Subject: A self-driving toy car for cats

Hello,

We mould small plastic and silicone parts for appliance makers and now want a product of our own: a rechargeable toy car that drives round a room by itself and trails a lure for a cat to chase. We plan 200,000 a year, at no more than €6 each to make, without packaging and remote. Our tool room can take only a handful of tools with moving cores, and we have no paint line.

Without whatever carries the lure, the car should stay within 80 x 75 x 55 mm; with it, the car must pass under furniture 100 mm off the floor. It may weigh 90 g without the lure. On hard indoor floors it should reach 0.7 m/s and turn on the spot. Our feather lures weigh up to 5 g, have a quill bundle up to 5.5 mm across, and are changed by hand.

It plays for five minutes at a time, turns away from furniture before hitting it, wakes at a touch and obeys our 2.4 GHz remote. We want an hour of play from a charge, and a full charge within three hours from a USB-C lead. The lead's plug body measures up to 12.35 x 6.5 mm and goes in with up to 20 N. Hair must stay out of the port.

Cats are rough. The car must take 40 N on the middle of its roof and get back on its wheels when knocked over, lure fitted. Owners must be able to take the wheels off without tools to remove hair.

Regards,
Product manager

---

**What the cat and the lure ask**

- Roof: 40 N at mid-body, 17.9 mm ahead of the axle and 28.1 mm behind the nose roller. Each drive wheel takes 40 x 28.1/46/2 = 12.2 N, the roller 15.6 N.
- Speed: 0.7 m/s on 37 mm wheels is 361 rpm.
- Lure: 5 g at the clip's mouth, 43 mm behind the axle, lifts the nose with 0.049 N x 43 = 2.1 mN m.

**Getting round the room**

1. *Two driven wheels and one nose roller.* Opposed wheels turn the car on the spot without steering parts. Four rubber-tyred wheels would scrub. The front pair would carry about 0.3 N, and at a friction of 0.8 and 46 mm they resist with 11 mN m. The two drives give 2 x 0.19 N x 24.3 = 9 mN m before their own tyres slip. A hard acetal roller, at a friction of 0.25, resists with 3.5 mN m.

2. *Motors crosswise, one above the other.* End to end, each motor with tags and gear stack needs 27.8 mm, so 55.6 mm for two. At the 75 mm limit the wheels leave 48.8 mm. Stacked, the 8 mm thick cans lie 1.2 mm apart. The second train is the first turned half round, so gears, axle, cover, hub and tyre each need one tool for both sides. That serves the €6.

3. *Three stages of 9:27, 27:1 in all.* Two stages would need 47-tooth wheels, 14.5 mm across, but between the case's wall and the other side's motor only about 9.5 mm are free. With three, the wheels are 8.5 mm across and one compound gear fills four places.

| Axis | Needs | Has |
|---|---|---|
| Each drive wheel | about 2 mN m to reach full speed in 0.4 s | 3.9 mN m running (0.2 x 27 x 0.73), 6.5 at the current limit |
| Roller | free | 0.2 mm play on a 1.5 mm pin |

4. *Plain bearings.* The case and covers are acetal, so the steel half axles run directly in them. Under the roof load the 2 mm shank sees 12.2 N x 4.2 mm / 0.785 mm³ = 65 MPa.

**Keeping the nose down and the wheels under it**

5. *A zinc weight in the chin.* I estimate the mass centre 18 mm ahead of the axle, so 79 g holds the nose down with 14 mN m. Both motors at their limit lift it with 13. Without the 11 g weight, some 34 mm ahead of the axle, only about 10 would remain. With a full lure about 12 remain, so the controller ramps every start over 0.4 s.

6. *Round body, springy tail.* The roof is a rounded capsule with nothing flat to rest on, and the tail props the overturned car. The tail is TPU. With a stiffness near 30 MPa, its 3.2 mm mean stem sags about 7 mm under the lure; silicone, some ten times softer, would fold.

**A body for simple tools**

7. *Two ABS shells, split at mid-height, with separate flank panels.* The panels' grooves and openings face sideways. In the shells they would need moving cores; moulded flat they don't. White, grey, black and orange are separate mouldings, so nothing is painted. Walls are 1.4 mm. Two roof ribs stand on the gear case and lead the cat's weight towards the axles: 40/(2 x 7 x 1) = 2.9 MPa.

8. *Wheels that pull off.* An ABS hub slides onto the axle's 2.6 mm hexagon. A closed socket 4.2 mm long carries load and torque; two barbed fingers only retain. The silicone tyre is stretched over the hub. The hub's skirt overlaps a ring on the panel by 1.2 mm to keep hair out.

**Seeing furniture, shutting out hair**

9. *Infrared, not a bumper.* A bumper acts only on contact. Two 940 nm emitters are splayed 12 degrees left and right. The receiver looks through a black PC tunnel that ends 0.25 mm behind the visor. The visor is PC dyed to pass 940 nm, and staked, which saves screws.

10. *One silicone pad is both button and port cover.* Its front end peels up, and a hollow stopper grips the USB-C mouth. A flange behind the panel keeps it captive.

11. *Bought parts.* Brushed M20 motors, one protected 300 mAh pouch cell, connectors, switch, infrared parts, a 2.4 GHz radio with a chip aerial, steel pins and 14 thread-forming screws. Both motors held take 0.6 A; the cell allows 0.9 A.

**How each piece is made**

- Injection moulded: shells, panels, retainer, hub and fork in ABS; visor and baffle in PC; case, covers, output gear, roller and clip in acetal; pinion and compound gear in nylon; tail in TPU. Most ribs, bosses and pockets have 0.6 degrees of draft.
- Moving cores: only fork, clip and hub.
- The roller's bore is drilled, which removes its gate.
- Pressed silicone: tyres, pad and lure sleeve.
- Die-cast zinc: chin weight, 2 degrees of draft.
- Cold-headed steel: half axles.
- Die-cut foam: three cell pads. Etched FR4: two boards.

**Wires**

Four motor leads, three cell leads and six from the side board end in three unlike keyed plugs along the main board's top edge. None crosses a moving joint. The six have a service loop.

**Order of assembly**

1. Solder the boards, gluing the baffle on after the receiver and before the emitters. Press pinions on motors; pass each axle through its cover and press on the output gear.
2. Fill the gear case from one side, screw on the cover, turn over, repeat.
3. Lay pad and retainer in the left panel, screw on the side board, then screw both panels to the drive.
4. Pin the roller into its fork, and screw fork and chin weight into the lower shell; lower the drive in.
5. Slide in the main board, plug in motors and side board, slide in the cell and connect it last.
6. Stake the visor to the upper shell; close with four screws from below.
7. Stretch the tyres over the hubs, push on the wheels, plug in the tail, hook on the clip and stretch the sleeve over its barrel.

For service, the four screws open the body.

**Check against the brief**

The model doesn't yet have the lower, wider tail and the other changes called for below.

- Size: met, 72.3 x 67 x 45.6 mm.
- 100 mm furniture: met with the tail at rest. The ring's top is at 85.6 mm; a clip standing upright stays below 98. If the tail swings upright too, the clip reaches about 101 mm, and the tail must give way; the lower tail has to bring this under 100 too.
- Mass: met by estimate. I budgeted 70 g; the pieces add up to about 79.
- Speed: met, 0.97 m/s at 3.7 V, and about 0.8 at 3.3 V.
- Turning on the spot: met by calculation.
- Lure: 5 g carried, and the clip unhooks by hand. Its 6 mm bore admits the 5.5 mm quills but can't grip them, so a silicone sleeve does. It is stretched over the barrel, as inside it would need a wider one, and a stud in the barrel's hole keeps it on. A full bundle opens the 3 mm hole in its lip with a pull round the hole of 3 MPa x 0.33 x 1 mm² = 1 N. At a friction of 0.5 that holds the quills with 2π x 1 x 0.5 = 3 N, which a hand overcomes. A 4 mm bundle gets only about 0.6 N, and one of 3 mm or less isn't held at all. The lip's hole must become smaller than your thinnest bundle, so please tell us its size. The hold has to be tested with your thickest and thinnest lures. A full-torque start without the ramp would lift the nose.
- Self-righting: missed with the heaviest lure. I estimate recovery from about half the poses with 5 g and from nearly all without a lure; to be tested. A heavier chin weight alone can't cure it: about the mass centre, the 90 - 79 = 11 g still free would pull with 11 x (34 - 18) = 176 g mm, the lure with 5 x (43 + 18) = 305. The tail must become lower and wider before its mould is cut, to shorten the lure's lever and prop the car further over; trials have to show whether that rights it from every pose.
- 40 N on the roof: 65 MPa in the axle and about 10 MPa in the hub's socket are safe, as the steel yields at about 300 and ABS at about 40; the roof itself is to be tested. A cat leaning on a rear corner loads one wheel almost alone, over 30 MPa in the ABS socket. That is a weak spot, and still open: the socket must become longer, and the fingers be matched to it, before the hub's mould is cut.
- 20 N at the port: 20 x 18.4/4 bends the 15 x 1 mm board to about 40 MPa, which FR4 bears, with a bending strength above 300; the socket's solder joints are to be tested.
- Plug body: not shown. It stops 0.45 mm short of the socket's mouth, which lies 0.4 mm under the panel's face, so it clears the panel by only 0.05 mm, less than the parts' tolerances. The socket must move outward or the panel be recessed round it; then to be tested.
- Hair in the port: the pad covers it; to be tested.
- One hour: 300 mAh at an average 0.3 A, with no reserve, so an ageing cell falls short. Longer pauses must lower the average; to be tested.
- Charging: 1.5 h at 0.2 A plus the taper; to be tested.
- Five-minute play, avoidance, waking: provided for, to be tested.
- Remote: missed until the radio understands your remote. The main board carries a GFSK transceiver and, near its right edge, a chip aerial 9.5 mm above the zinc weight and 12 mm ahead of the cell. You have to tell us the remote's modulation, data rate and code; if it doesn't use GFSK, the car needs another radio chip. No car can ship until the two are matched and their reach is tested with the cell and zinc weight close by. Listening takes 14 mA, which would empty the cell in 300/14 = 21 h, so the radio sleeps between plays: the car obeys the remote only after a touch has woken it. As the 0.3 A average has no reserve, the controller pauses 2.1 s more in each minute: 2.1/60 x 0.4 A = 14 mA.
- Wheels off by hand: estimated at 11 to 19 N; to be tested.
- Tooling and paint: met, three tools with moving cores and no paint.
- €6: not costed; parts, moulding and assembly have to be priced at 200,000 a year before tools are ordered. Shared drive parts, plain bearings, simple tools and brushed motors serve it.

design.py (build123d, millimetres) builds the pieces and their assembly, and ends with product, the parts list, where each made piece names the folder of its shop programs. Its other words: bodies: what moves as one, the first standing still; joins: how the copies of a body hold; joints: a tree, each at 0 in the pose drawn; couples: gears, screws, belts and cables; rolls: how it runs on the floor; cables: drawn only; order: each copy with the way it comes from, and how far; show: about six seconds of the product at work; set: formed after fitting; slack: loose by nature, but captive; along: threaded on before the wire is fixed; limbs: a latch, tab or flap that bends as part of its piece; yearly: how many are made in a year; spec: the ratings, loads, sizes and flows of such a product; drives: what moves each axis; tools: tool points with their payload. Part 1 of 2:

FILE: design.py
"""Smart cat toy car: two geared rear wheels, a nose roller, infrared eyes behind a visor, and a ring tail for a lure."""
import functools
import math

from build123d import *


DRAFT, SHUT_DRAFT = 0.6, 3  # the second where a mould's halves shut on each other
LEAD_IN = 0.3
CORNER_R, ROOT_R = 0.6, 0.5  # inside corners between walls, and at the roots of ribs and bosses

# Body: a capsule with flat flanks. The nose is at -x; the shells' own z = 0 is the seam.
SEAM_Z = 23.3
NOSE_X, REAR_X = -31.5, -4.3
BODY_X, BODY_SPAN = (NOSE_X + REAR_X) / 2, REAR_X - NOSE_X
BODY_R, FLANK_R, FLANK_Y, CROWN_FULLNESS = 22.3, 12.6, 20.4, 2.25
WALL, RIB = 1.4, 1.0
GROUND_CLEARANCE, BELLY_EDGE_R = 3.5, 8  # the belly is flat
BELLY_Z = GROUND_CLEARANCE - SEAM_Z
OPENING_R = 12.3
LIP_H, LIP_INSET, LIP_PLAY, LIP_Y = 0.7, 0.75, 0.1, 17
RAIL_Y, RAIL_LENGTH, TONGUE_Y, TONGUE_T, TONGUE_H = 16.1, 24, 17.3, 1.0, 1.5
PEG_X, PEG_Y, PEG_D, PEG_Z = -35.6, 14, 2.6, BELLY_Z - 0.5

# Thread-forming screws 1.7
SCREW_D, SCREW_HEAD_D, SCREW_HEAD_H, SCREW_L, SHORT_SCREW_L = 1.7, 3.2, 1.4, 6, 5
PILOT_D, CLEAR_D, BOSS_D, SEAT_T = 1.35, 1.9, 3.8, 1.2
TOWER_D, TOWER_BORE, TOWER_Z = 5.6, 3.6, 8
FRONT_TOWER_X, FRONT_TOWER_Y, REAR_TOWER_X, REAR_TOWER_Y = -32.4, 6.7, 9.3, 7.8
TOWERS = [(x, side * y, depth) for x, y, depth in ((FRONT_TOWER_X, FRONT_TOWER_Y, 10), (REAR_TOWER_X, REAR_TOWER_Y, 6)) for side in (-1, 1)]

# Chin weight: it rolls the overturned car back and holds the nose down against the lure
WEIGHT_Z, WEIGHT_SCREW_X, WEIGHT_SEAT_T, WEIGHT_PLAY, ZINC_DRAFT = -11.8, -35.7, 1.8, 0.2, 2
WEIGHT_OUTLINE = [(-37.6, 0), (-37.6, 5.3), (-44.5, 5.3), (-44.5, 9.5), (-38.5, 15.4), (-23, 15.4), (-23, 11.9), (-30.5, 11.9), (-30.5, 0)]

# Visor
VISOR_W, VISOR_T, VISOR_SILL_Z, VISOR_REAR_X = 28.8, 1.2, 2.2, -25.7
VISOR_SILL_R, VISOR_REAR_R, VISOR_PLAY = 5, 7.5, 0.1
FLOOR_T, EYE_WINDOW_W, EYE_WINDOW_Z = 1.2, 19.2, 11
STUD_D, STUD_HEAD_D, STUD_HEAD_H = 1.5, 2.6, 0.7
STUDS = [(x, side * y, seat) for x, y, seat in ((-28.9, 10.2, 17.2), (-38.3, 5, 16.9)) for side in (-1, 1)]

# Flank panels and button pad
PANEL_R, PANEL_T, PANEL_RIM = 12.2, 1.3, 1.1
GROOVE_W, GROOVE_DEPTH, GROOVE_PITCH, GROOVE_ANGLE, GROOVE_MARGIN, GROOVE_X = 0.7, 0.3, 1.76, 63, 1.15, -43.8
GROOVES = 33
HAIR_RING_D, HAIR_RING_H = 10, 2.2
PANEL_SCREW_AT, PANEL_SEAT_Y, PANEL_BOSS_Y = (-8, 2), 18.9, 17.7  # from the axle, behind the wheel
PANEL_BACK = FLANK_Y - PANEL_T
PAD_X, PAD_SPAN, PAD_R, PAD_T, PAD_PROUD, PAD_PLAY = -31.3, 5.4, 6.15, 1.4, 0.2, 0.1
PAD_FACE = FLANK_Y + PAD_PROUD
PAD_BACK = PAD_FACE - PAD_T
MARK_DEPTH, POWER_MARK_D, CHARGE_MARK_X, KEY_X, NICK_X, NICK_D = 0.2, 3.8, -34.6, -29.1, -28, 2
USB_X, LAMP_Z, STOPPER_L, STOPPER_GRIP = -35, -4.6, 3, 0.2
KEY_WEB_D, KEY_WEB_T, KEY_BOSS_D, KEY_PLAY = 10.4, 0.8, 4.4, 0.1
FLANGE_FROM_X, FLANGE_TO_X, FLANGE_W, FLANGE_T, FLANGE_SQUEEZE = -26.4, -21.7, 16.4, 1.1, 0.1
ANCHOR_D, ANCHORS = 1.4, [(-23.7, side * 6.3) for side in (-1, 1)]
RETAINER_R, RETAINER_T, RETAINER_LEG_D = 7.1, 1.1, 1.8
RETAINER_FACE = PANEL_BACK - FLANGE_T + FLANGE_SQUEEZE
RETAINER_LEGS = [(x, side * z) for x, z in ((-35.2, 5.9), (-26.2, 7)) for side in (-1, 1)]

# Wheels: local z is the distance from the car's middle plane
WHEEL_R, TRACK_OUT, TREAD_Y, TYRE_EDGE_R, CAP_D, DOME_FULLNESS = 18.5, 33.5, 24.3, 1, 13.8, 1.8
DOME_H = (TRACK_OUT - TREAD_Y) / (1 - (CAP_D / 2 / WHEEL_R) ** DOME_FULLNESS) ** (1 / DOME_FULLNESS)
FLUTES, FLUTE_R, FLUTE_DEPTH = 20, 9, 0.2
FLUTE_PATH = [(17.8, 0), (14.6, 9), (9.6, 19)]  # radius, angle
TYRE_T, TYRE_LIP_R, TYRE_LIP_T, TYRE_KEYS = 1.8, 13.5, 1.3, 4
HUB_T, SKIRT_Y = 1.3, 21.4
HEX_SEAT_D, HEX_SEAT_L, HEX_PLAY = 5.6, 4.2, 0.05
FINGER_W, FINGER_T, FINGER_Y, BARB, BARB_W, BARB_RAMP = 2.8, 1, 20.9, 0.3, 1.4, 0.25
AXLE_Z = WHEEL_R

# Nose roller and fork: the fork's own origin is the roller's centre
ROLLER_X, ROLLER_R, ROLLER_W = -46, 6.3, 3
CHEEK_R, CHEEK_IN, CHEEK_OUT = 4, 1.7, 3.5
ROLLER_PIN_D, ROLLER_PIN_L, ROLLER_PLAY = 1.5, 6, 0.2
LEG_X, LEG_L, LEG_OUT, FORK_H, WELL_GAP = -0.9, 4, 2.9, 11, 0.5
FORK_GAP_Z = ROLLER_R + WELL_GAP

# Tail: its own z runs up the stem from the deck
TAIL_SEAT_ANGLE, TAIL_LEAN, FOOT_ANGLE = 48.5, 23.3, 48.5
FOOT_D, STEM_D, NECK_D, RING_Z, RING_R, RING_WIRE = 12.2, 3.6, 2.9, 41.1, 9.1, 2.8
TAIL_X = REAR_X + BODY_R * math.sin(math.radians(TAIL_SEAT_ANGLE))
TAIL_Z = BODY_R * math.cos(math.radians(TAIL_SEAT_ANGLE))
PLUG_X, PLUG_W, PLUG_T, PLUG_Z, PLUG_BEAD = 11.5, 6, 3, 9, 0.3

# Lure clip: its own x runs from the ring's wire to the mouth
BARREL_D, BARREL_FROM, BARREL_TO, BARREL_WALL, SCOOP_X, SCOOP_R = 8.8, 3.2, 10.2, 1.3, 2.3, 3.4
HOOK_R, HOOK_WIRE, HOOK_X, CLIP_HOLE_D, CLIP_HOLE_X = 3.1, 2.2, 0.1, 1.6, 8.5
HOOK_SLIT, SLIT_X, SLIT_ANGLE = 1.4, 3.9, 25
BARREL_FLOOR_X, BARREL_TIP_X, BARREL_TIP_D = 6.5, 5, 2.2
SLEEVE_FROM, SLEEVE_TO, SLEEVE_WALL, SLEEVE_GRIP, SLEEVE_LIP, SLEEVE_HOLE_D = 7, 12.6, 0.8, 0.2, 0.8, 3
CLIP_ROUND_RING, CLIP_TWIST, CLIP_DROOP = 9, -21, 9

# Gear train: three stages of 9:27, with local z toward the train's own wheel
MODULE, PINION_TEETH, WHEEL_TEETH, SHIFT, BACKLASH = 0.3, 9, 27, 0.3, 0.07
STAGE = WHEEL_TEETH // PINION_TEETH
CENTRES = MODULE * (PINION_TEETH + WHEEL_TEETH) / 2
PINION_TIP_D = 3.4
FACE, PINION_FACE, LAYER, FIRST_Z = 1.8, 2.3, 2.15, 7.3
GEAR_PIN_D, GEAR_PIN_L, GEAR_PIN_GRIP, GEAR_BORE, END_FLOAT = 1, 8, 0.01, 1.05, 0.15
GEAR_HUB_D, GEAR_HUB_Z, PIN_SLOT_L, PIN_SLOT_W = 3.6, 15.2, 1.3, 1.05
SECOND_ANGLE, FIRST_ANGLE, MOTOR_OFFSET = 226, 181, 4.6
SECOND_AT = (CENTRES * math.cos(math.radians(SECOND_ANGLE)), CENTRES * math.sin(math.radians(SECOND_ANGLE)))
FIRST_AT = (SECOND_AT[0] + CENTRES * math.cos(math.radians(FIRST_ANGLE)), SECOND_AT[1] + CENTRES * math.sin(math.radians(FIRST_ANGLE)))
MOTOR_X = FIRST_AT[0] - math.sqrt(CENTRES ** 2 - (MOTOR_OFFSET + FIRST_AT[1]) ** 2)
MOTOR_AT = (MOTOR_X, -MOTOR_OFFSET)
FIRST_PIN_Z, SECOND_PIN_Z = 5.9, 6.9

# Motor: flat M20 can
MOTOR_D, MOTOR_FLATS, MOTOR_L, MOTOR_NOSE_D, MOTOR_SHAFT_D, MOTOR_SHAFT_L = 10, 8, 15, 4, 1, 4.2
MOTOR_FACE_Z, MOTOR_EDGE_R, TAG_X, TAG_L = 5.2, 0.4, 3.6, 2.4

# Half axle
AXLE_D, JOURNAL_D, AXLE_FROM, AXLE_TO, HEX_AF, HEX_L, AXLE_PLAY = 2, 1.6, 3.2, 32.2, 2.6, 9.8, 0.06
KNURL_BLANK_D, KNURL_GRIP, KNURL_STEP_L = 1.8, 0.07, 0.2  # the gear's seat is thinner than the shank, so that its knurl passes the cover's bearing

# Gear case and covers
CASE_FRONT_X, CASE_REAR_X, CASE_H, CASE_FRONT_R, CASE_REAR_R, CASE_WALL = -21.9, 6.1, 20.2, 6, 9.4, 1.25
CASE_WEB, CASE_FLOOR_Z, CASE_Z, COVER_T, COVER_LIP_H = 1.1, 7, 14.4, 1.2, 0.7
CASE_SCREWS = [(-19.8, 0), (-1.5, 6.7)]
PIN_BOSS_D, AXLE_BOSS_D, AXLE_BOSS_Z, CRADLE_Y = 3, 5.2, FLANK_Y, 9

# Cell 602030, upright
CELL_T, CELL_W, CELL_L, CELL_GUARD_L, CELL_SIDE_PLAY = 6, 20, 31.5, 4.5, 0.5
TAPE_T, TAPE_W, TAPE_L, TAPE_SQUEEZED = 1.5, 17, 6, 1.05
CELL_X, CELL_Z, BAY_Z = CASE_FRONT_X - TAPE_SQUEEZED - CELL_T, BELLY_Z + WALL + TAPE_SQUEEZED, -3

# Boards
BOARD_T, SLOT_PLAY, SLOT_Z = 1, 0.04, 3
MAIN_W, MAIN_H, MAIN_CORNER, MAIN_X, MAIN_Z = 30, 20.4, (2.2, 4), -43.2, 1.3
EYE_PITCH, EYE_V, EYE_SPLAY, EYE_LEGS, EYE_TUNNEL = 6.3, 2.8, 12, 2.54, 5.6
BAFFLE_PEG_U, BAFFLE_PEG_D, BAFFLE_WALL, BAFFLE_FOOT = 9.9, 1.4, 1.1, 1.5
# Three unlike sockets open upward along the main board's top edge: (ways, pitch, width, height)
RIBBON_SOCKET, LEAD_SOCKET, CELL_SOCKET = (6, 1, 8, 2.9), (4, 1, 6, 2.9), (3, 1.25, 7, 4.25)  # JST SH, SH and GH
RIBBON_U, CELL_U, LEAD_U, SOCKET_V = -8, 1, 9, MAIN_H / 2 - 3.15
RADIO_W, RADIO_T, RADIO_AT, AERIAL_SIZE, AERIAL_AT = 4, 0.9, (6, -4), (1.6, 3.2, 1.3), (11.4, -2)  # no copper round the aerial
SOCKET_L, SOCKET_MOUTH, SOCKET_WALL, PLUG_IN, PLUG_OUT, PLUG_GRIP = 4.2, 2.55, 0.45, 3, 2, 0.04
SIDE_FROM_X, SIDE_TO_X, SIDE_H, SIDE_Y, SIDE_SCREW_X, SIDE_SCREW_Z = -40, -25, 23, 13.2, -32.4, 9.2
RIBBON_X, RIBBON_V, RIBBON_PITCH, RIBBON_WAYS, WIRE_BEND_R = -38.7, -3.7, 1.27, RIBBON_SOCKET[0], 2.1
USB_W, USB_T, USB_H, USB_MOUTH_W, USB_MOUTH_T, USB_LEG_Z = 8.94, 3.26, 6.8, 8.34, 2.56, 4.1  # USB Type-C receptacle
USB_TONGUE_W, USB_TONGUE_T = 6.69, 0.7
USB_MOUTH_Y = SIDE_Y + USB_H  # 0.4 under the flank: a seated plug's body, which stops 0.45 short of the mouth, stays outside the panel
SWITCH_W, SWITCH_H, SWITCH_BODY_H, SWITCH_BUTTON_D, SWITCH_LEGS, SWITCH_TRAVEL = 6, 6, 3.5, 3.5, (4.5, 8), 0.25

BASE = (Align.CENTER, Align.CENTER, Align.MIN)
FLIP = Rot(180, 0, 0)


def lean(height, angle=DRAFT):
    return abs(height) * math.tan(math.radians(angle))


def level(z, way=1):
    """A sketch plane at height z that looks up or down."""
    return Plane((0, 0, z), (1, 0, 0), (0, 0, way))


def post(x, y, d, root, tip, mode=Mode.ADD, angle=DRAFT):
    """A drafted boss or cored hole along z, d across at its tip."""
    radii = (d / 2 + lean(tip - root, angle), d / 2)
    with Locations((x, y, (root + tip) / 2)):
        Cone(*(radii if tip > root else radii[::-1]), abs(tip - root), mode=mode)


def bore(x, y, d, mouth, end, lead_in=0.0):
    """A plain hole along z, with a chamfer at its mouth."""
    with Locations((x, y, (mouth + end) / 2)):
        Cylinder(d / 2, abs(end - mouth), mode=Mode.SUBTRACT)
    if lead_in:
        post(x, y, d, mouth, mouth + math.copysign(lead_in, end - mouth), Mode.SUBTRACT, 45)


def pilot(x, y, mouth, end):
    """A cored hole for a thread-forming screw, with draft and a lead-in."""
    post(x, y, PILOT_D - lean(end - mouth), mouth, end, Mode.SUBTRACT)
    post(x, y, PILOT_D, mouth, mouth + math.copysign(LEAD_IN, end - mouth), Mode.SUBTRACT, 45)


def rib(x0, x1, y0, y1, root, tip, mode=Mode.ADD, angle=DRAFT, r=0.0):
    """A drafted rib or slot along z, with these sizes and corners of radius r at its tip."""
    way, more = math.copysign(1, tip - root), 2 * lean(tip - root, angle)
    with BuildSketch(level(root, way)) as foot:
        with Locations(((x0 + x1) / 2, way * (y0 + y1) / 2)):
            Rectangle(abs(x1 - x0) + more, abs(y1 - y0) + more)
        if r:
            fillet(foot.vertices(), r + more / 2)
    extrude(foot.sketch, abs(tip - root), taper=angle, mode=mode)


def oval(x, y, length, width, root, tip, mode=Mode.ADD, turn=0, angle=DRAFT):
    """A drafted round-ended pad or slot along z, with these sizes at its tip."""
    way, more = math.copysign(1, tip - root), 2 * lean(tip - root, angle)
    with BuildSketch(level(root, way)) as foot:
        with Locations((x, way * y)):
            SlotOverall(length + more, width + more, rotation=turn)
    extrude(foot.sketch, abs(tip - root), taper=angle, mode=mode)


def inside_corners(part):
    """The edges at which two faces of a solid meet in a sharp inside corner."""
    normals, corners = {}, ShapeList()
    for face in part.faces():
        for edge in face.edges():
            normal = face.normal_at(edge @ 0.5)
            if edge in normals and normals[edge].cross(normal).dot(edge % 0.5) > 0.2:
                corners.append(edge)
            normals[edge] = normal
    return corners


# ---------------------------------------------------------------- body

def crown_points(inset):
    """The body's section from flank to flank as (y, radius): a full ellipse, or the curve that lies inset under it."""
    n = CROWN_FULLNESS
    half = FLANK_Y / (1 - (FLANK_R / BODY_R) ** n) ** (1 / n)
    points = []
    for y in (FLANK_Y * share for share in (0, 0.3, 0.57, 0.78, 0.91, 1)):
        r = BODY_R * (1 - (y / half) ** n) ** (1 / n)
        normal = Vector((y / half) ** (n - 1) / half, (r / BODY_R) ** (n - 1) / BODY_R).normalized()
        points.append((y - inset * normal.X, r - inset * normal.Y))
    return [(-y, r) for y, r in points[:0:-1]] + points


@functools.cache
def skin(inset=0.0):
    """The body's outer form, or the form that lies inset under it."""
    points = crown_points(inset)
    with BuildPart() as body:
        with BuildSketch(Plane.YZ.offset(NOSE_X)) as crown:
            with BuildLine():
                Spline(*points)
                Polyline(points[-1], (points[-1][0], 0), (points[0][0], 0), points[0])
            make_face()
        revolve(crown.sketch, Axis((NOSE_X, 0, 0), (0, -1, 0)), 180)
        extrude(crown.sketch, BODY_SPAN, dir=(1, 0, 0))
        add(body.part.rotate(Axis((BODY_X, 0, 0), (0, 1, 0)), 180))
        split(bisect_by=level(BELLY_Z + inset))
        fillet(body.faces().sort_by(Axis.Z)[0].edges(), BELLY_EDGE_R - inset)
    return body.part


@functools.cache
def flank_openings(more=0.0):
    with BuildPart() as openings:
        with BuildSketch(Plane.XZ.offset(TONGUE_Y)):
            with Locations((BODY_X, 0)):
                SlotCenterToCenter(BODY_SPAN, 2 * (OPENING_R + more))
        extrude(amount=40)
        mirror(about=Plane.XZ)
    return openings.part


def half_shell(way, beyond=0.0):
    """The plain wall above (1) or below (-1) the seam."""
    with BuildPart() as shell:
        add(skin())
        add(flank_openings(), mode=Mode.SUBTRACT)
        add(skin(WALL), mode=Mode.SUBTRACT)
        split(bisect_by=level(-way * beyond, way))
    return shell.part


def lip_room(inset):
    """What lies inside the half-lap of the seam, at nose and rear."""
    with BuildSketch() as plan:
        with BuildLine():
            nose = Spline(*[(NOSE_X - r, y) for y, r in crown_points(inset)])
            rear = Spline(*[(REAR_X + r, y) for y, r in crown_points(inset)])
            Line(nose @ 0, rear @ 0)
            Line(nose @ 1, rear @ 1)
        make_face()
        Rectangle(200, 2 * LIP_Y - 2 * inset, mode=Mode.INTERSECT)
    return plan.sketch


def rails(way):
    for side in (-1, 1):
        rib(BODY_X - RAIL_LENGTH / 2, BODY_X + RAIL_LENGTH / 2, side * RAIL_Y, side * (FLANK_Y - 1), way * 17, way * OPENING_R)


def rail_grooves(way):
    """The grooves for the panels' tongues, flared at their mouths."""
    half, flare = TONGUE_T / 2 + 0.1, 0.4
    with BuildSketch(Plane.YZ.offset(BODY_X)) as section:
        with Locations(*[(side * (TONGUE_Y + TONGUE_T / 2), way * OPENING_R) for side in (-1, 1)]):
            wall = [(half + 2 * flare, -flare), (half, flare), (half, TONGUE_H + 0.05)]
            Polygon(*[(way * y, way * z) for y, z in wall + [(-y, z) for y, z in wall[::-1]]], align=None)
    extrude(section.sketch, RAIL_LENGTH / 2 + 0.5, both=True, mode=Mode.SUBTRACT)


@functools.cache
def visor_outline(more=0.0):
    """The block that bounds the visor: open to the front and the top, with draft."""
    with BuildPart() as block:
        with BuildSketch(level(BODY_R + 2, -1)):
            with Locations((VISOR_REAR_X + 0.1 + more, 0)):
                RectangleRounded(45, VISOR_W + 0.4 + 2 * more, VISOR_REAR_R + more, align=(Align.MAX, Align.CENTER))
        extrude(amount=BODY_R + 2 - VISOR_SILL_Z + more, taper=1)
        fillet(block.faces().sort_by(Axis.Z)[0].edges(), VISOR_SILL_R + more)
    return block.part


def make_upper_shell():
    with BuildPart() as floor:  # the visor's seat, open in front of the infrared parts
        add(visor_outline(FLOOR_T - 0.1))
        add(skin(WALL / 2), mode=Mode.INTERSECT)
        add(skin(VISOR_T + FLOOR_T), mode=Mode.SUBTRACT)
        rib(-60, MAIN_X - 2, -EYE_WINDOW_W / 2, EYE_WINDOW_W / 2, -1, EYE_WINDOW_Z, Mode.SUBTRACT)
    with BuildPart() as recess:
        add(visor_outline())
        add(skin(VISOR_T), mode=Mode.SUBTRACT)
    with BuildPart() as eye_window:
        rib(-60, MAIN_X - 2, -EYE_WINDOW_W / 2, EYE_WINDOW_W / 2, VISOR_SILL_Z, EYE_WINDOW_Z)
    with BuildPart() as fittings:
        rails(1)
        for x, y, _ in TOWERS:
            post(x, y, BOSS_D, BODY_R, TOWER_Z)
        for x, y, seat in STUDS:
            post(x, y, BOSS_D, BODY_R, seat)
        oval(PLUG_X, 0, PLUG_W + 2 * RIB + 0.2, PLUG_T + 2 * RIB + 0.2, BODY_R, PLUG_Z, turn=90)  # tail socket
        for side in (-1, 1):
            rib(-15, -8, side * CRADLE_Y - RIB / 2, side * CRADLE_Y + RIB / 2, BODY_R, AXLE_Z - SEAM_Z + CASE_H / 2 - lean(CRADLE_Y - RIB / 2))  # bears on the gear case
            rib(CELL_X + 0.5, CELL_X + CELL_T - 0.5, side * 4.5 - RIB / 2, side * 4.5 + RIB / 2, BODY_R, CELL_Z + CELL_L + TAPE_SQUEEZED)  # bears on the cell's top pad
        for u in ((RIBBON_U + RIBBON_SOCKET[2] / 2 + CELL_U - CELL_SOCKET[2] / 2) / 2, (LEAD_U - LEAD_SOCKET[2] / 2 + CELL_U + CELL_SOCKET[2] / 2) / 2):
            rib(MAIN_X - 2, MAIN_X + BOARD_T + 0.5, u - RIB / 2, u + RIB / 2, BODY_R, MAIN_Z + MAIN_H / 2 + 0.1)  # between the plugs, flat-ended: keeps the board down in its slots
        add(skin(WALL / 2), mode=Mode.INTERSECT)
    with BuildPart() as shell:
        add(half_shell(1))
        add(floor.part)
        add(fittings.part)
        add(recess.part, mode=Mode.SUBTRACT)
        add(eye_window.part, mode=Mode.SUBTRACT)
        extrude(lip_room(LIP_INSET - LIP_PLAY), LIP_H + LIP_PLAY, mode=Mode.SUBTRACT)
        rail_grooves(1)
        for x, y, depth in TOWERS:
            pilot(x, y, TOWER_Z, TOWER_Z + depth)
        for x, y, seat in STUDS:
            bore(x, y, STUD_D + 0.2, seat, BODY_R)
        oval(PLUG_X, 0, PLUG_W, PLUG_T, BODY_R, PLUG_Z, Mode.SUBTRACT, turn=90)
    return shell.part


@functools.cache
def roller_well(more=0.0):
    """The room for roller and fork, open downward."""
    z, r, half = ROLLER_R - SEAM_Z, ROLLER_R + WELL_GAP + more, CHEEK_OUT + 0.2 + more
    with BuildPart() as well:
        with BuildSketch(Plane.XZ):
            with BuildLine():
                hood = CenterArc((ROLLER_X, z), r, 3, 174)
                Polyline(hood @ 1, (ROLLER_X - r - 0.3, z - 8), (ROLLER_X + r + 0.3, z - 8), hood @ 0)
            make_face()
        extrude(amount=half + 1, both=True)
        rib(ROLLER_X - 12, ROLLER_X + 12, -half, half, z - 9, z + r + 0.5, Mode.INTERSECT)
        fillet(well.edges().filter_by(lambda e: abs(e.center().Y) > half - 0.5 and e.center().Z > z - 7), CORNER_R + more)
        rib(ROLLER_X + LEG_X - LEG_L / 2 - 0.05 - more, ROLLER_X + LEG_X + LEG_L / 2 + 0.05 + more, -LEG_OUT - 0.05 - more, LEG_OUT + 0.05 + more, z, z + FORK_H + more)
    return well.part


def make_lower_shell():
    case_z, board_z = AXLE_Z - SEAM_Z, MAIN_Z - MAIN_H / 2
    with BuildPart() as cradle:
        front, rear = CASE_FRONT_X + 0.6, CASE_REAR_X - 2.5
        for side in (-1, 1):
            oval((front + rear) / 2, side * CRADLE_Y, rear - front, RIB, -BODY_R, case_z - 6)
        extrude(Plane.XZ * Pos(0, case_z) * case_outline(lean(CRADLE_Y - RIB / 2)), CASE_Z, both=True, mode=Mode.SUBTRACT)
    with BuildPart() as bay:  # a smooth channel round the cell's face and edges, flared at its mouth
        half = CELL_W / 2 + CELL_SIDE_PLAY
        room = (CELL_X, CELL_X + CELL_T, 0.2 - half, half - 0.2)
        rib(CELL_X - 0.15 - RIB, CELL_X + 3.5, -half - RIB, half + RIB, BELLY_Z, BAY_Z)
        rib(*room, BAY_Z, BELLY_Z, Mode.SUBTRACT, r=CORNER_R)
        uprights = bay.edges().filter_by(lambda e: abs(e.tangent_at().Z) > 0.9).group_by(Axis.X, tol_digits=1)
        fillet(uprights[0], CORNER_R + RIB)
        fillet(uprights[-1], 0.4 * RIB)
        rib(*room, BAY_Z, BAY_Z - 1.6, Mode.SUBTRACT, 20, CORNER_R)
    with BuildPart() as fittings:
        rails(-1)
        add(cradle.part)
        add(roller_well(SEAT_T))
        for x, y, _ in TOWERS:
            post(x, y, TOWER_D, -BODY_R, TOWER_Z)
        add(bay.part)
        oval(WEIGHT_SCREW_X - 0.7, 0, BOSS_D + 1.4, BOSS_D, BELLY_Z, WEIGHT_Z - WEIGHT_SEAT_T)
        for side in (-1, 1):  # the main board's posts
            rib(MAIN_X - 1.2, MAIN_X + BOARD_T + 1.2, side * (MAIN_W / 2 - 1.3), side * (MAIN_W / 2 + 1.3), -BODY_R, SLOT_Z, r=ROOT_R)
        add(skin(WALL / 2), mode=Mode.INTERSECT)
    with BuildSketch() as rim:
        Rectangle(200, 100)
        add(lip_room(LIP_INSET), mode=Mode.SUBTRACT)
    with BuildPart() as pegs:
        for side in (-1, 1):
            post(PEG_X, side * PEG_Y, PEG_D, -14, PEG_Z, angle=9)
        fillet(pegs.edges().group_by(Axis.Z)[0], 0.4)
        add(skin(WALL / 2), mode=Mode.SUBTRACT)
    with BuildPart() as shell:
        add(half_shell(-1, LIP_H))
        extrude(rim.sketch, 2 * LIP_H, mode=Mode.SUBTRACT)
        add(fittings.part)
        fillet(inside_corners(shell.part).filter_by_position(Axis.Z, BELLY_Z, BAY_Z - 2), ROOT_R)
        for side in (-1, 1):  # the main board's slots: close at its foot, flared at their mouths
            slot = (MAIN_X - SLOT_PLAY, MAIN_X + BOARD_T + SLOT_PLAY, side * 13, side * (MAIN_W / 2 + SLOT_PLAY))
            rib(*slot, SLOT_Z, board_z, Mode.SUBTRACT)
            rib(*slot, SLOT_Z, SLOT_Z - 1.1, Mode.SUBTRACT, 30)
        add(pegs.part)
        add(roller_well(), mode=Mode.SUBTRACT)
        rail_grooves(-1)
        for x, y, _ in TOWERS:
            post(x, y, TOWER_BORE, -BODY_R - 1, TOWER_Z - SEAT_T, Mode.SUBTRACT)
            bore(x, y, CLEAR_D, TOWER_Z, 0)
        bore(ROLLER_X + LEG_X, 0, CLEAR_D, 0, -10)
        pilot(WEIGHT_SCREW_X, 0, WEIGHT_Z - WEIGHT_SEAT_T, BELLY_Z + WALL)
    return shell.part


def make_chin_weight():
    with BuildPart() as weight:
        with BuildSketch(level(WEIGHT_Z, -1)) as plan:
            Polygon(*WEIGHT_OUTLINE[1:-1], *[(x, -y) for x, y in WEIGHT_OUTLINE[-2:0:-1]], align=None)
            with Locations(*[(FRONT_TOWER_X, side * FRONT_TOWER_Y) for side in (-1, 1)]):
                Circle(TOWER_D / 2 + lean(TOWER_Z - WEIGHT_Z) + WEIGHT_PLAY / 2, mode=Mode.SUBTRACT)
            fillet(plan.vertices().filter_by(lambda v: abs(v.Y) > FRONT_TOWER_Y - 3), 0.6)
        extrude(amount=WEIGHT_Z - BELLY_Z, taper=ZINC_DRAFT)
        add(skin(WALL + WEIGHT_PLAY), mode=Mode.INTERSECT)
        oval(WEIGHT_SCREW_X - 2, 0, BOSS_D + 4 + 2 * WEIGHT_PLAY, BOSS_D + 2 * WEIGHT_PLAY, BELLY_Z, WEIGHT_Z - WEIGHT_SEAT_T, Mode.SUBTRACT, angle=ZINC_DRAFT)
        post(WEIGHT_SCREW_X, 0, CLEAR_D, WEIGHT_Z - WEIGHT_SEAT_T, WEIGHT_Z, Mode.SUBTRACT, ZINC_DRAFT)
    return weight.part


def visor_with_studs(ends):
    """The visor with four studs that reach down to these heights."""
    with BuildPart() as studs:
        for (x, y, _), end in zip(STUDS, ends):
            with Locations((x, y, end)):
                Cylinder(STUD_D / 2, 10, align=BASE)
        add(skin(VISOR_T / 2), mode=Mode.INTERSECT)
    with BuildPart() as visor:
        add(visor_outline(-VISOR_PLAY))
        add(skin(), mode=Mode.INTERSECT)
        add(skin(VISOR_T), mode=Mode.SUBTRACT)
        add(studs.part)
    return visor.part


def make_visor():
    with BuildPart() as visor:
        add(visor_with_studs([seat for _, _, seat in STUDS]))
        with Locations(*[(x, y, seat - STUD_HEAD_H) for x, y, seat in STUDS]):
            Cylinder(STUD_HEAD_D / 2, STUD_HEAD_H, align=BASE)  # heads as staked
    return visor.part


# ---------------------------------------------------------------- flanks: local z is the distance from the middle plane

def panel_screw(hand):
    return PANEL_SCREW_AT[0], PANEL_SCREW_AT[1] + hand * (AXLE_Z - SEAM_Z)


def grooves(hand, with_pad):
    """The slanted grooves of a panel; they stop short of its rim, the hair ring, the screw and the pad."""
    def from_line(x, y, x0, x1):
        return math.hypot(x - min(max(x, x0), x1), y)

    def free(x, y):
        return (from_line(x, y, NOSE_X, REAR_X) < PANEL_R - GROOVE_MARGIN and math.hypot(x, y - hand * (AXLE_Z - SEAM_Z)) > HAIR_RING_D / 2 + GROOVE_MARGIN
                and math.dist((x, y), panel_screw(hand)) > TOWER_BORE / 2 + GROOVE_MARGIN
                and not (with_pad and from_line(x, y, PAD_X - PAD_SPAN / 2, PAD_X + PAD_SPAN / 2) < PAD_R + GROOVE_MARGIN))

    dx, dy = -math.cos(math.radians(GROOVE_ANGLE)), hand * math.sin(math.radians(GROOVE_ANGLE))
    with BuildSketch(level(FLANK_Y, -1)) as pattern:
        for k in range(-1, GROOVES):
            x, run = GROOVE_X + k * GROOVE_PITCH, []
            for s in (step / 10 for step in range(-150, 151)):
                if free(x + s * dx, s * dy):
                    run.append(s)
                    continue
                if len(run) > 10:
                    middle = (run[0] + run[-1]) / 2
                    with Locations((x + middle * dx, -middle * dy)):
                        SlotCenterToCenter(run[-1] - run[0], GROOVE_W, rotation=hand * GROOVE_ANGLE)
                run = []
    return pattern.sketch


def flank_panel(hand):
    """The left (1) or right (-1) panel, before what the left one carries."""
    axle_y, length, cover = hand * (AXLE_Z - SEAM_Z), BODY_SPAN + 2 * PANEL_R, CASE_Z + COVER_T
    with BuildPart() as tongues:
        with Locations((BODY_X, 0, TONGUE_Y)):
            Box(RAIL_LENGTH - 2, 2 * (PANEL_R + TONGUE_H), TONGUE_T, align=BASE)
        chamfer(tongues.edges().filter_by(Axis.X), LEAD_IN)
    with BuildPart() as panel:
        oval(BODY_X, 0, length - 0.06, 2 * PANEL_R - 0.06, TONGUE_Y, FLANK_Y)
        add(tongues.part)
        oval(BODY_X, 0, length - 2 * PANEL_RIM, 2 * (PANEL_R - PANEL_RIM), TONGUE_Y, PANEL_BACK, Mode.SUBTRACT)
        extrude(grooves(hand, hand > 0), GROOVE_DEPTH, taper=35, mode=Mode.SUBTRACT)
        post(0, axle_y, HAIR_RING_D, FLANK_Y, FLANK_Y + HAIR_RING_H)
        post(0, axle_y, HAIR_RING_D - 2 * RIB, FLANK_Y + HAIR_RING_H, FLANK_Y, Mode.SUBTRACT)
        post(0, axle_y, AXLE_BOSS_D + 0.2 + 2 * RIB, PANEL_BACK, cover)  # a sleeve pilots on the gear cover's axle boss and stops on its face
        post(0, axle_y, AXLE_BOSS_D + 0.12, cover, FLANK_Y, Mode.SUBTRACT)
        post(0, axle_y, AXLE_BOSS_D + 0.12, cover, cover + LEAD_IN, Mode.SUBTRACT, 45)
        screw, mouth = panel_screw(hand), PANEL_BOSS_Y - 1.2  # a socket clocks the panel on the cover's screw boss
        post(*screw, BOSS_D + 0.1 + 2 * RIB, PANEL_BACK, mouth)
        bore(*screw, BOSS_D + 0.12, mouth, PANEL_BOSS_Y, LEAD_IN)
        post(*screw, TOWER_BORE, FLANK_Y, PANEL_SEAT_Y, Mode.SUBTRACT)
        bore(*screw, CLEAR_D, PANEL_SEAT_Y, PANEL_BOSS_Y)
    return panel.part


def make_right_panel():
    return flank_panel(-1)


def make_left_panel():
    r = PAD_R + PAD_PLAY
    with BuildPart() as panel:
        add(flank_panel(1))
        oval(PAD_X, 0, PAD_SPAN + 2 * r, 2 * r, FLANK_Y, PANEL_BACK, Mode.SUBTRACT)
        for x, z in ANCHORS:  # pegs through the pad's flange and into its retainer
            post(x, z, ANCHOR_D - 0.1, PANEL_BACK, RETAINER_FACE - RETAINER_T)
        for side in (-1, 1):  # the side board's bosses
            post(SIDE_SCREW_X, side * SIDE_SCREW_Z, BOSS_D, PANEL_BACK, SIDE_Y)
            pilot(SIDE_SCREW_X, side * SIDE_SCREW_Z, SIDE_Y, PANEL_BACK)
    return panel.part


def flange_outline():
    with BuildSketch() as outline:
        with Locations(((FLANGE_FROM_X + FLANGE_TO_X) / 2, 0)):
            RectangleRounded(FLANGE_TO_X - FLANGE_FROM_X, FLANGE_W, 1)
    return outline.sketch


def make_button_pad():
    """Key and charging flap in one: it goes in from behind the panel, where its flange stays clamped."""
    with BuildSketch() as outline:
        with Locations((PAD_X, 0)):
            SlotCenterToCenter(PAD_SPAN, 2 * PAD_R)
    with BuildPart() as flange:
        extrude(Pos(0, 0, PANEL_BACK) * flange_outline(), -FLANGE_T)
        extrude(Pos(0, 0, PANEL_BACK) * (flange_outline() & outline.sketch), PAD_BACK - PANEL_BACK, dir=(0, 0, 1))
        bore(KEY_X, 0, KEY_WEB_D, PAD_BACK, PANEL_BACK - FLANGE_T)
        for x, z in ANCHORS:
            bore(x, z, ANCHOR_D, PANEL_BACK, PANEL_BACK - FLANGE_T)
    with BuildPart() as stopper:  # squeezed into the USB Type-C mouth, round the tongue: it holds the flap shut
        with BuildSketch(level(USB_MOUTH_Y)):
            with Locations((USB_X, 0)):
                SlotOverall(USB_MOUTH_W + STOPPER_GRIP, USB_MOUTH_T + STOPPER_GRIP, rotation=90)
        extrude(amount=-STOPPER_L)
        chamfer(stopper.edges().group_by(Axis.Z)[0], LEAD_IN)
        with Locations((USB_X, 0, USB_MOUTH_Y - STOPPER_L)):
            Box(USB_TONGUE_T, USB_TONGUE_W + 0.1, STOPPER_L - 0.9, align=BASE, mode=Mode.SUBTRACT)
    with BuildPart() as pad:
        extrude(Pos(0, 0, PAD_BACK) * outline.sketch, PAD_T)
        fillet(pad.edges().group_by(Axis.Z)[-1], 0.4)
        with Locations((NICK_X, -PAD_R - 0.2, PAD_FACE + 0.3)):  # nail nick
            Sphere(NICK_D / 2, mode=Mode.SUBTRACT)
        with BuildSketch(level(PAD_FACE)):  # power and charge signs
            with Locations((KEY_X, 0)):
                Circle(POWER_MARK_D / 2)
                Circle(POWER_MARK_D / 2 - 0.45, mode=Mode.SUBTRACT)
                SlotOverall(2.3, 0.45, rotation=90)
            with Locations((CHARGE_MARK_X, 0)):
                Polygon((0.6, 1.7), (-0.9, -0.3), (-0.2, -0.3), (-0.6, -1.7), (0.9, 0.3), (0.2, 0.3), align=None)
        extrude(amount=-MARK_DEPTH, mode=Mode.SUBTRACT)
        with BuildSketch(level(PAD_BACK)):  # the key hangs on a thin web over a clear gap, its boss just above the switch's own plunger
            with Locations((KEY_X, 0)):
                Circle(KEY_WEB_D / 2)
                Circle(KEY_BOSS_D / 2, mode=Mode.SUBTRACT)
        extrude(amount=PAD_T - KEY_WEB_T, mode=Mode.SUBTRACT)
        bore(KEY_X, 0, KEY_BOSS_D + 1, PAD_BACK, SIDE_Y + SWITCH_H + KEY_PLAY)
        oval(USB_X, 0, USB_W + 0.1, USB_T + 0.1, PAD_BACK, USB_MOUTH_Y, Mode.SUBTRACT, turn=90)
        add(stopper.part)
        add(flange.part)
    return pad.part


def make_pad_retainer():
    """The floor behind the pad: the side board presses it on the pad's flange, and it braces the USB socket."""
    front, back = PAD_X - PAD_SPAN / 2, RETAINER_FACE - RETAINER_T
    with BuildPart() as retainer:
        with BuildSketch(level(back)):
            with Locations((front, 0)):
                Circle(RETAINER_R)
                Rectangle(FLANGE_FROM_X - front, 2 * RETAINER_R, align=(Align.MIN, Align.CENTER))
            with Locations((FLANGE_TO_X, 0)):
                RectangleRounded(FLANGE_TO_X - FLANGE_FROM_X + 1.2, FLANGE_W, 0.8, align=(Align.MAX, Align.CENTER))
        extrude(amount=RETAINER_T)
        with BuildSketch(level(RETAINER_FACE)):  # bears on the panel, and seats the flap's tip
            with Locations((front, 0)):
                Circle(RETAINER_R)
                Circle(PAD_R - 0.8, mode=Mode.SUBTRACT)
            split(bisect_by=Plane.YZ.offset(USB_X), keep=Keep.BOTTOM)
        extrude(amount=PANEL_BACK - RETAINER_FACE)
        for x, z in RETAINER_LEGS:
            post(x, z, RETAINER_LEG_D, back, SIDE_Y)
        oval(USB_X, 0, USB_W + 0.3, USB_T + 0.3, back, RETAINER_FACE, Mode.SUBTRACT, turn=90)
        oval(USB_X, 0, USB_W + 0.3, USB_T + 0.3, back, back + LEAD_IN, Mode.SUBTRACT, turn=90, angle=45)
        oval(KEY_X, LAMP_Z, 3.6, 1.6, back, RETAINER_FACE, Mode.SUBTRACT)  # lets the lamps glow through the pad
        bore(KEY_X, 0, SWITCH_BUTTON_D + 0.8, back, RETAINER_FACE)
        for x, z in ANCHORS:
            bore(x, z, ANCHOR_D + 0.05, RETAINER_FACE, back, LEAD_IN)
    return retainer.part


# ---------------------------------------------------------------- wheels

def dome_height(r, inset=0.0):
    return TREAD_Y + (DOME_H - inset) * max(1 - (r / (WHEEL_R - inset)) ** DOME_FULLNESS, 0) ** (1 / DOME_FULLNESS)


def dome(inset, foot):
    """The half section under the wheel's dome, inset from its outside and cut off below foot."""
    rim = WHEEL_R - inset
    points = [(rim * share, dome_height(rim * share, inset)) for share in (1, 0.95, 0.82, 0.62, 0.38, 0.2)]
    with BuildSketch() as section:
        with BuildLine():
            Spline(*points, tangents=[(-0.05, 1), (-1, 0.16)])
            Polyline(points[-1], (0, points[-1][1]), (0, TREAD_Y), points[0])
        make_face()
        with Locations((0, foot)):
            Rectangle(30, 30, align=Align.MIN, mode=Mode.INTERSECT)
    return section.sketch


def flute():
    """The cutter of one flute: a round that sweeps over the dome and runs out at both ends."""
    path = []
    for (r, angle), depth in zip(FLUTE_PATH, (-0.03, FLUTE_DEPTH, -0.03)):
        normal = Vector(dome_height(r - 0.01) - dome_height(r + 0.01), 0, 0.02).normalized()
        path.append((Vector(r, 0, dome_height(r)) + normal * (FLUTE_R - depth)).rotate(Axis.Z, angle))
    arc = Edge.make_three_point_arc(*path)
    with BuildPart() as cutter:
        with BuildSketch(Plane(arc @ 0, arc @ 0 - arc.arc_center, arc % 0)):
            Circle(FLUTE_R)
        revolve(axis=Axis(arc.arc_center, (arc @ 0 - arc.arc_center).cross(arc % 0)), revolution_arc=math.degrees(arc.length / arc.radius))
    return cutter.part


def tyre_keys():
    """Lugs of the tyre's lip that lie in notches of the hub's rim."""
    with BuildPart() as keys:
        with Locations((0, 0, TREAD_Y - TYRE_EDGE_R + TYRE_LIP_T)):
            with PolarLocations(WHEEL_R - TYRE_T - HUB_T / 2, TYRE_KEYS, 45):
                Box(HUB_T + 1.2, 3, 1.2, align=BASE)
    return keys.part


def make_tyre():
    inner = TREAD_Y - TYRE_EDGE_R
    with BuildPart() as tyre:
        with BuildSketch(Plane.XZ) as section:
            add(dome(0, TREAD_Y))
            with BuildLine():
                Polyline((WHEEL_R, TREAD_Y), (TYRE_LIP_R, TREAD_Y), (TYRE_LIP_R, inner), (WHEEL_R - TYRE_EDGE_R, inner))
                RadiusArc((WHEEL_R - TYRE_EDGE_R, inner), (WHEEL_R, TREAD_Y), -TYRE_EDGE_R)
            make_face()
            add(dome(TYRE_T, inner + TYRE_LIP_T), mode=Mode.SUBTRACT)
            with Locations((0, inner)):
                Rectangle(TYRE_LIP_R, TYRE_LIP_T + 1, align=Align.MIN, mode=Mode.SUBTRACT)
                Rectangle(CAP_D / 2, 20, align=Align.MIN, mode=Mode.SUBTRACT)
            fillet(section.vertices().group_by(Axis.X)[0].sort_by(Axis.Y)[0], CORNER_R)  # follows the root of the hub's cap
        revolve(axis=Axis.Z)
        add(tyre_keys())
        with PolarLocations(0, FLUTES, 3):
            add(flute(), mode=Mode.SUBTRACT)
    return tyre.part


def make_hub():
    rim, floor, catch = TREAD_Y - TYRE_EDGE_R + TYRE_LIP_T, AXLE_TO, AXLE_TO - HEX_L
    mouth, flat = floor - HEX_SEAT_L, (HEX_AF + HEX_PLAY) / 2
    with BuildPart() as lead_in:
        post(0, 0, HEX_AF, mouth, mouth + 2 * LEAD_IN, angle=45)
        Box(2 * HEX_AF, 2 * flat, 2 * floor, mode=Mode.INTERSECT)
    with BuildPart() as ribs:
        rib(-WHEEL_R, WHEEL_R, -RIB / 2, RIB / 2, TRACK_OUT, rim + 1)
        revolve(Plane.XZ * dome(TYRE_T + HUB_T / 2, rim), Axis.Z, mode=Mode.INTERSECT)
    with BuildPart() as hub:
        with BuildSketch(Plane.XZ):
            add(dome(TYRE_T, rim))
            add(dome(TYRE_T + HUB_T, rim), mode=Mode.SUBTRACT)
        revolve(axis=Axis.Z)
        add(ribs.part)
        with Locations((0, 0, TRACK_OUT - 2.5)):
            Cylinder(CAP_D / 2, 2.5, align=BASE)
        chamfer(hub.edges().group_by(Axis.Z)[-1], 0.15)
        post(0, 0, CAP_D - 0.4, TRACK_OUT - 2.5, SKIRT_Y)  # the skirt overlaps the panel's hair ring
        post(0, 0, CAP_D - 2 * HUB_T - 0.2, SKIRT_Y, floor, Mode.SUBTRACT)
        post(0, 0, HEX_SEAT_D, floor, mouth)  # a closed socket on the axle's hexagon carries load and torque
        fillet(inside_corners(hub.part), CORNER_R)
        add(tyre_keys(), mode=Mode.SUBTRACT)
        with BuildSketch(level(mouth)):
            RegularPolygon(flat, 6, major_radius=False)
        extrude(amount=HEX_SEAT_L, mode=Mode.SUBTRACT)
        add(lead_in.part, mode=Mode.SUBTRACT)
        inner = flat + lean(mouth - FINGER_Y)
        for side in (-1, 1):  # two fingers only keep the wheel on
            rib(-FINGER_W / 2, FINGER_W / 2, side * inner, side * (inner + FINGER_T), mouth, FINGER_Y)
        with BuildSketch(Plane.YZ):  # barbs behind the hexagon, ramped both ways: the wheel goes on with 5 N and pulls off with 11 to 19 N
            Polygon((flat + BARB, catch + BARB_RAMP), (flat - BARB, catch - BARB_RAMP), (flat - BARB, catch - 0.55), (inner, FINGER_Y), (flat + BARB, FINGER_Y), align=None)
            mirror(about=Plane.YZ)
        extrude(amount=BARB_W / 2, both=True)
    return hub.part


# ---------------------------------------------------------------- nose roller, tail and clip

def make_roller():
    with BuildPart() as roller:
        Cylinder(ROLLER_R, ROLLER_W)
        fillet(roller.edges().filter_by(GeomType.CIRCLE), 1.3)
        Hole((ROLLER_PIN_D + ROLLER_PLAY) / 2)
    return roller.part


def leg_outline():
    """The fork's leg from the side: beside the roller its edges lean enough for the mould's halves to shut there."""
    knee = LEG_L / 2 + lean(FORK_H - FORK_GAP_Z)
    edge = [(knee + lean(FORK_GAP_Z, SHUT_DRAFT), 0), (knee, FORK_GAP_Z), (LEG_L / 2, FORK_H)]
    with BuildSketch(Plane.XZ) as outline:
        with Locations((LEG_X, 0)):
            Polygon(*edge, *[(-x, z) for x, z in edge[::-1]], align=None)
    return outline.sketch


def make_roller_fork():
    with BuildPart() as leg:
        extrude(leg_outline(), CHEEK_OUT, both=True)
        rib(-ROLLER_R, ROLLER_R, -LEG_OUT, LEG_OUT, 0, FORK_H, Mode.INTERSECT)
    with BuildPart() as fork:
        with BuildSketch():
            with BuildLine():
                Polyline((0, CHEEK_OUT), (0, 0), (CHEEK_R, 0), (CHEEK_R, CHEEK_OUT - 1.2))
                Spline((CHEEK_R, CHEEK_OUT - 1.2), (CHEEK_R - 0.9, CHEEK_OUT - 0.35), (0, CHEEK_OUT), tangents=[(0, 1), (-1, 0)])
            make_face()
        revolve(axis=Axis.Y)
        mirror(about=Plane.XZ)
        add(leg.part)
        rib(-ROLLER_R, ROLLER_R, -CHEEK_IN + 0.05, CHEEK_IN - 0.05, -ROLLER_R, FORK_GAP_Z, Mode.SUBTRACT)
        bore(LEG_X, 0, PILOT_D, FORK_H, ROLLER_R, LEAD_IN)
        with BuildSketch(Plane.XZ.offset(CHEEK_OUT - 0.7)):  # the pin's hole: blind on the left, and on the right the wall of the well shuts the pin in
            Circle(ROLLER_PIN_D / 2 - 0.01)
        extrude(amount=-2 * CHEEK_OUT, mode=Mode.SUBTRACT)
    return fork.part


TAIL_ON_BODY = Location((TAIL_X, 0, TAIL_Z), (0, TAIL_LEAN, 0))

def make_tail():
    from_body = TAIL_ON_BODY.inverse()
    deck = from_body * Location((REAR_X, 0, 0), (0, FOOT_ANGLE, 0))
    ring_foot = RING_Z - RING_R
    with BuildPart() as plug:
        oval(PLUG_X, 0, PLUG_W, PLUG_T, PLUG_Z + 7.4, PLUG_Z, turn=90)
        oval(PLUG_X, 0, PLUG_W - 0.6, PLUG_T - 0.6, PLUG_Z, PLUG_Z - 2, turn=90, angle=math.degrees(math.atan((PLUG_BEAD + 0.3) / 2)))
    with BuildPart() as tail:
        for place, d in ((deck * Pos(0, 0, BODY_R - 0.55), FOOT_D), (deck * Pos(0, 0, BODY_R + 0.6), 9), (Location((0, 0, 2.1), (0, 15, 0)), 5.9), (Location((0, 0, 3.9), (0, 6, 0)), 4.3), (Pos(0, 0, 7), STEM_D)):
            with BuildSketch(Plane(place)):
                Circle(d / 2)
        loft()
        with BuildSketch(Plane(deck * Pos(0, 0, BODY_R - 0.55))):
            Circle(FOOT_D / 2)
        extrude(amount=-1.5)
        add(from_body * skin(), mode=Mode.SUBTRACT)
        add(from_body * plug.part)
        with Locations((0, 0, 7)):
            Cone(STEM_D / 2, NECK_D / 2, ring_foot - 11, align=BASE)
        for z, across, wide in ((-4, NECK_D, NECK_D), (-2.2, 2.8, 3.4), (-1, 2.7, 4.8), (0.2, 2.5, 7.6)):
            with BuildSketch(level(ring_foot + z)):
                Ellipse(across / 2, wide / 2)
        loft()
        with Locations(Location((0, 0, RING_Z), (0, -90, 0))):
            Torus(RING_R, RING_WIRE / 2)
    return tail.part


def make_lure_clip():
    r, wide, root, half = BARREL_D / 2, HOOK_WIRE + 0.2, BARREL_FLOOR_X - 0.5, HOOK_SLIT / 2
    slit = Location((SLIT_X, 0, HOOK_R), (0, SLIT_ANGLE, 0))
    with BuildPart() as barrel:
        with Locations(Location((BARREL_FROM, 0, 0), (0, 90, 0))):
            Cone(r - 0.1, r, BARREL_TO - BARREL_FROM, align=BASE)
        fillet(barrel.edges().sort_by(Axis.X)[-1], 0.4)
        with Locations(*[(SCOOP_X, side * (wide / 2 + SCOOP_R)) for side in (-1, 1)]):  # a scoop on each side blends the barrel into the hook
            Cylinder(SCOOP_R, 2 * BARREL_D, mode=Mode.SUBTRACT)
        split(bisect_by=Plane(slit * Pos(half, 0, 0) * Rot(0, 90, 0)))
    with BuildPart() as clip:
        add(barrel.part)
        with BuildLine(Plane.XZ) as hook:
            Line((root, HOOK_R), (HOOK_X, HOOK_R))
            CenterArc((HOOK_X, 0), HOOK_R, 90, 180)
            Line((HOOK_X, -HOOK_R), (root, -HOOK_R))
        with BuildSketch(Plane.YZ.offset(root)):
            with Locations((0, HOOK_R)):
                RectangleRounded(wide, HOOK_WIRE, 0.9)
        sweep(path=hook.line)
        with BuildSketch(Plane(slit * Rot(90, 0, 0))):  # the soft ring squeezes through this slit, which flares both ways
            Polygon((half, -2), (half, 0.7), (half + 0.8, 2.2), (-half - 1, 2.2), (-half, 0.2), (-half, -0.7), (-half - 0.8, -2), align=None)
        extrude(amount=r, both=True, mode=Mode.SUBTRACT)
        with Locations(Rot(0, 90, 0)):  # takes the lure's quills
            post(0, 0, BARREL_D - 2 * BARREL_WALL - 0.2, BARREL_TO, BARREL_FLOOR_X, Mode.SUBTRACT)
            post(0, 0, BARREL_TIP_D, BARREL_FLOOR_X, BARREL_TIP_X, Mode.SUBTRACT, 30)
        bore(CLIP_HOLE_X, 0, CLIP_HOLE_D, r + 1, 0)
    return clip.part


def make_lure_sleeve():
    """Stretched over the clip's barrel: its lip grips the quills, and a stud in the barrel's hole keeps it on."""
    with BuildPart() as sleeve:
        with Locations(Location((SLEEVE_FROM, 0, 0), (0, 90, 0))):
            Cylinder(BARREL_D / 2 + SLEEVE_WALL, SLEEVE_TO - SLEEVE_FROM, align=BASE)
        fillet(sleeve.edges().sort_by(Axis.X)[-1], 0.6)
        with Locations(Rot(0, 90, 0)):  # the lip has room to fold inward, ahead of the barrel's mouth
            bore(0, 0, BARREL_D - SLEEVE_GRIP, SLEEVE_FROM, SLEEVE_TO - SLEEVE_LIP)
            bore(0, 0, SLEEVE_HOLE_D, SLEEVE_TO, BARREL_TO)
        post(CLIP_HOLE_X, 0, CLIP_HOLE_D - 0.1, BARREL_D / 2 + 0.3, BARREL_D / 2 - BARREL_WALL)
    return sleeve.part


# ---------------------------------------------------------------- drive

@functools.cache
def teeth(count):
    """Involute teeth, 20 degrees, the first one along +x; pinions are shifted out and wheels in."""
    shift, pressure = SHIFT if count == PINION_TEETH else -SHIFT, math.radians(20)
    pitch = MODULE * count / 2
    base, root = pitch * math.cos(pressure), pitch - MODULE * (1.25 - shift)
    tip = PINION_TIP_D / 2 if count == PINION_TEETH else pitch + MODULE * (1 + shift)
    thick = MODULE * (math.pi / 2 + 2 * shift * math.tan(pressure)) - BACKLASH / 2

    def spot(r, k, side):
        roll = math.acos(min(base / r, 1))
        angle = 2 * math.pi * k / count + side * (thick / 2 / pitch + math.tan(pressure) - pressure - math.tan(roll) + roll)
        return r * math.cos(angle), r * math.sin(angle)

    with BuildSketch() as outline:
        with BuildLine():
            for k in range(count):
                for side in (-1, 1):
                    Line(spot(root, k, side), spot(base, k, side))
                    ThreePointArc(spot(base, k, side), spot((base + tip) / 2, k, side), spot(tip, k, side))
                Line(spot(tip, k, -1), spot(tip, k, 1))
                Line(spot(root, k, 1), spot(root, k + 1, -1))
        make_face()
    return outline.sketch


def make_pinion():
    with BuildPart() as pinion:
        extrude(teeth(PINION_TEETH), LAYER)
        bore(0, 0, MOTOR_SHAFT_D - 0.04, 0, LAYER, 0.12)
    return pinion.part


def make_compound_gear():
    with BuildPart() as gear:
        extrude(teeth(WHEEL_TEETH), FACE)
        extrude(teeth(PINION_TEETH), FACE + PINION_FACE)
        bore(0, 0, GEAR_BORE, 0, FACE + PINION_FACE, 0.2)
    return gear.part


OUTPUT_Z = FIRST_Z + 2 * LAYER


def make_output_gear():
    with BuildPart() as gear:
        extrude(teeth(WHEEL_TEETH), FACE)
        post(0, 0, GEAR_HUB_D, FACE, GEAR_HUB_Z - OUTPUT_Z)
        bore(0, 0, KNURL_BLANK_D - KNURL_GRIP, GEAR_HUB_Z - OUTPUT_Z, 0, 0.2)
    return gear.part


def make_half_axle():
    head = AXLE_TO - HEX_L  # the shoulder behind the hexagon slopes like the hub's barbs, which lie on it
    with BuildPart() as axle:
        with BuildSketch(Plane.XZ):
            Polygon((0, AXLE_FROM), (JOURNAL_D / 2 - 0.1, AXLE_FROM), (JOURNAL_D / 2, AXLE_FROM + 0.3), (JOURNAL_D / 2, OUTPUT_Z - KNURL_STEP_L), (KNURL_BLANK_D / 2, OUTPUT_Z),
                    (KNURL_BLANK_D / 2, GEAR_HUB_Z - KNURL_STEP_L), (AXLE_D / 2, GEAR_HUB_Z), (AXLE_D / 2, head - BARB_RAMP),
                    (HEX_AF / 2 + BARB, head + BARB_RAMP), (HEX_AF / 2 + BARB, AXLE_TO - 0.5), (HEX_AF / 2 - 0.3, AXLE_TO), (0, AXLE_TO), align=None)
        revolve(axis=Axis.Z)
        with BuildSketch():
            RegularPolygon(HEX_AF / 2, 6, major_radius=False)
        extrude(amount=AXLE_TO, mode=Mode.INTERSECT)
    return axle.part


def case_outline(inset=0.0):
    with BuildSketch() as outline:
        with Locations(((CASE_FRONT_X + CASE_REAR_X) / 2, 0)):
            Rectangle(CASE_REAR_X - CASE_FRONT_X - 2 * inset, CASE_H - 2 * inset)
        fillet(outline.vertices().group_by(Axis.X)[-1], CASE_REAR_R - inset)
        fillet(outline.vertices().group_by(Axis.X)[0], CASE_FRONT_R - inset)
    return outline.sketch


def can_outline(more=0.0):
    with BuildSketch() as outline:
        Circle(MOTOR_D / 2 + more)
        Rectangle(20, MOTOR_FLATS + 2 * more, mode=Mode.INTERSECT)
    return outline.sketch


def can_room(more, root, tip, mode=Mode.ADD):
    """A drafted prism round the motor of the train at +z, this much larger than the can at its tip."""
    extrude(Pos(*MOTOR_AT, root) * can_outline(more + lean(tip - root)), tip - root, taper=DRAFT, mode=mode)


def case_block(inset, root, tip):
    """The case's outline as a drafted block along z, inset by so much at its root."""
    more = inset + lean(tip - root)
    with BuildPart() as block:
        rib(CASE_FRONT_X + more, CASE_REAR_X - more, more - CASE_H / 2, CASE_H / 2 - more, root, tip)
        fillet([e for e in block.edges() if abs(e.center().Z - (root + tip) / 2) < 1 and e.center().X > 0], CASE_REAR_R - inset)
        fillet([e for e in block.edges() if abs(e.center().Z - (root + tip) / 2) < 1 and e.center().X < MOTOR_X], CASE_FRONT_R - inset)
    return block.part
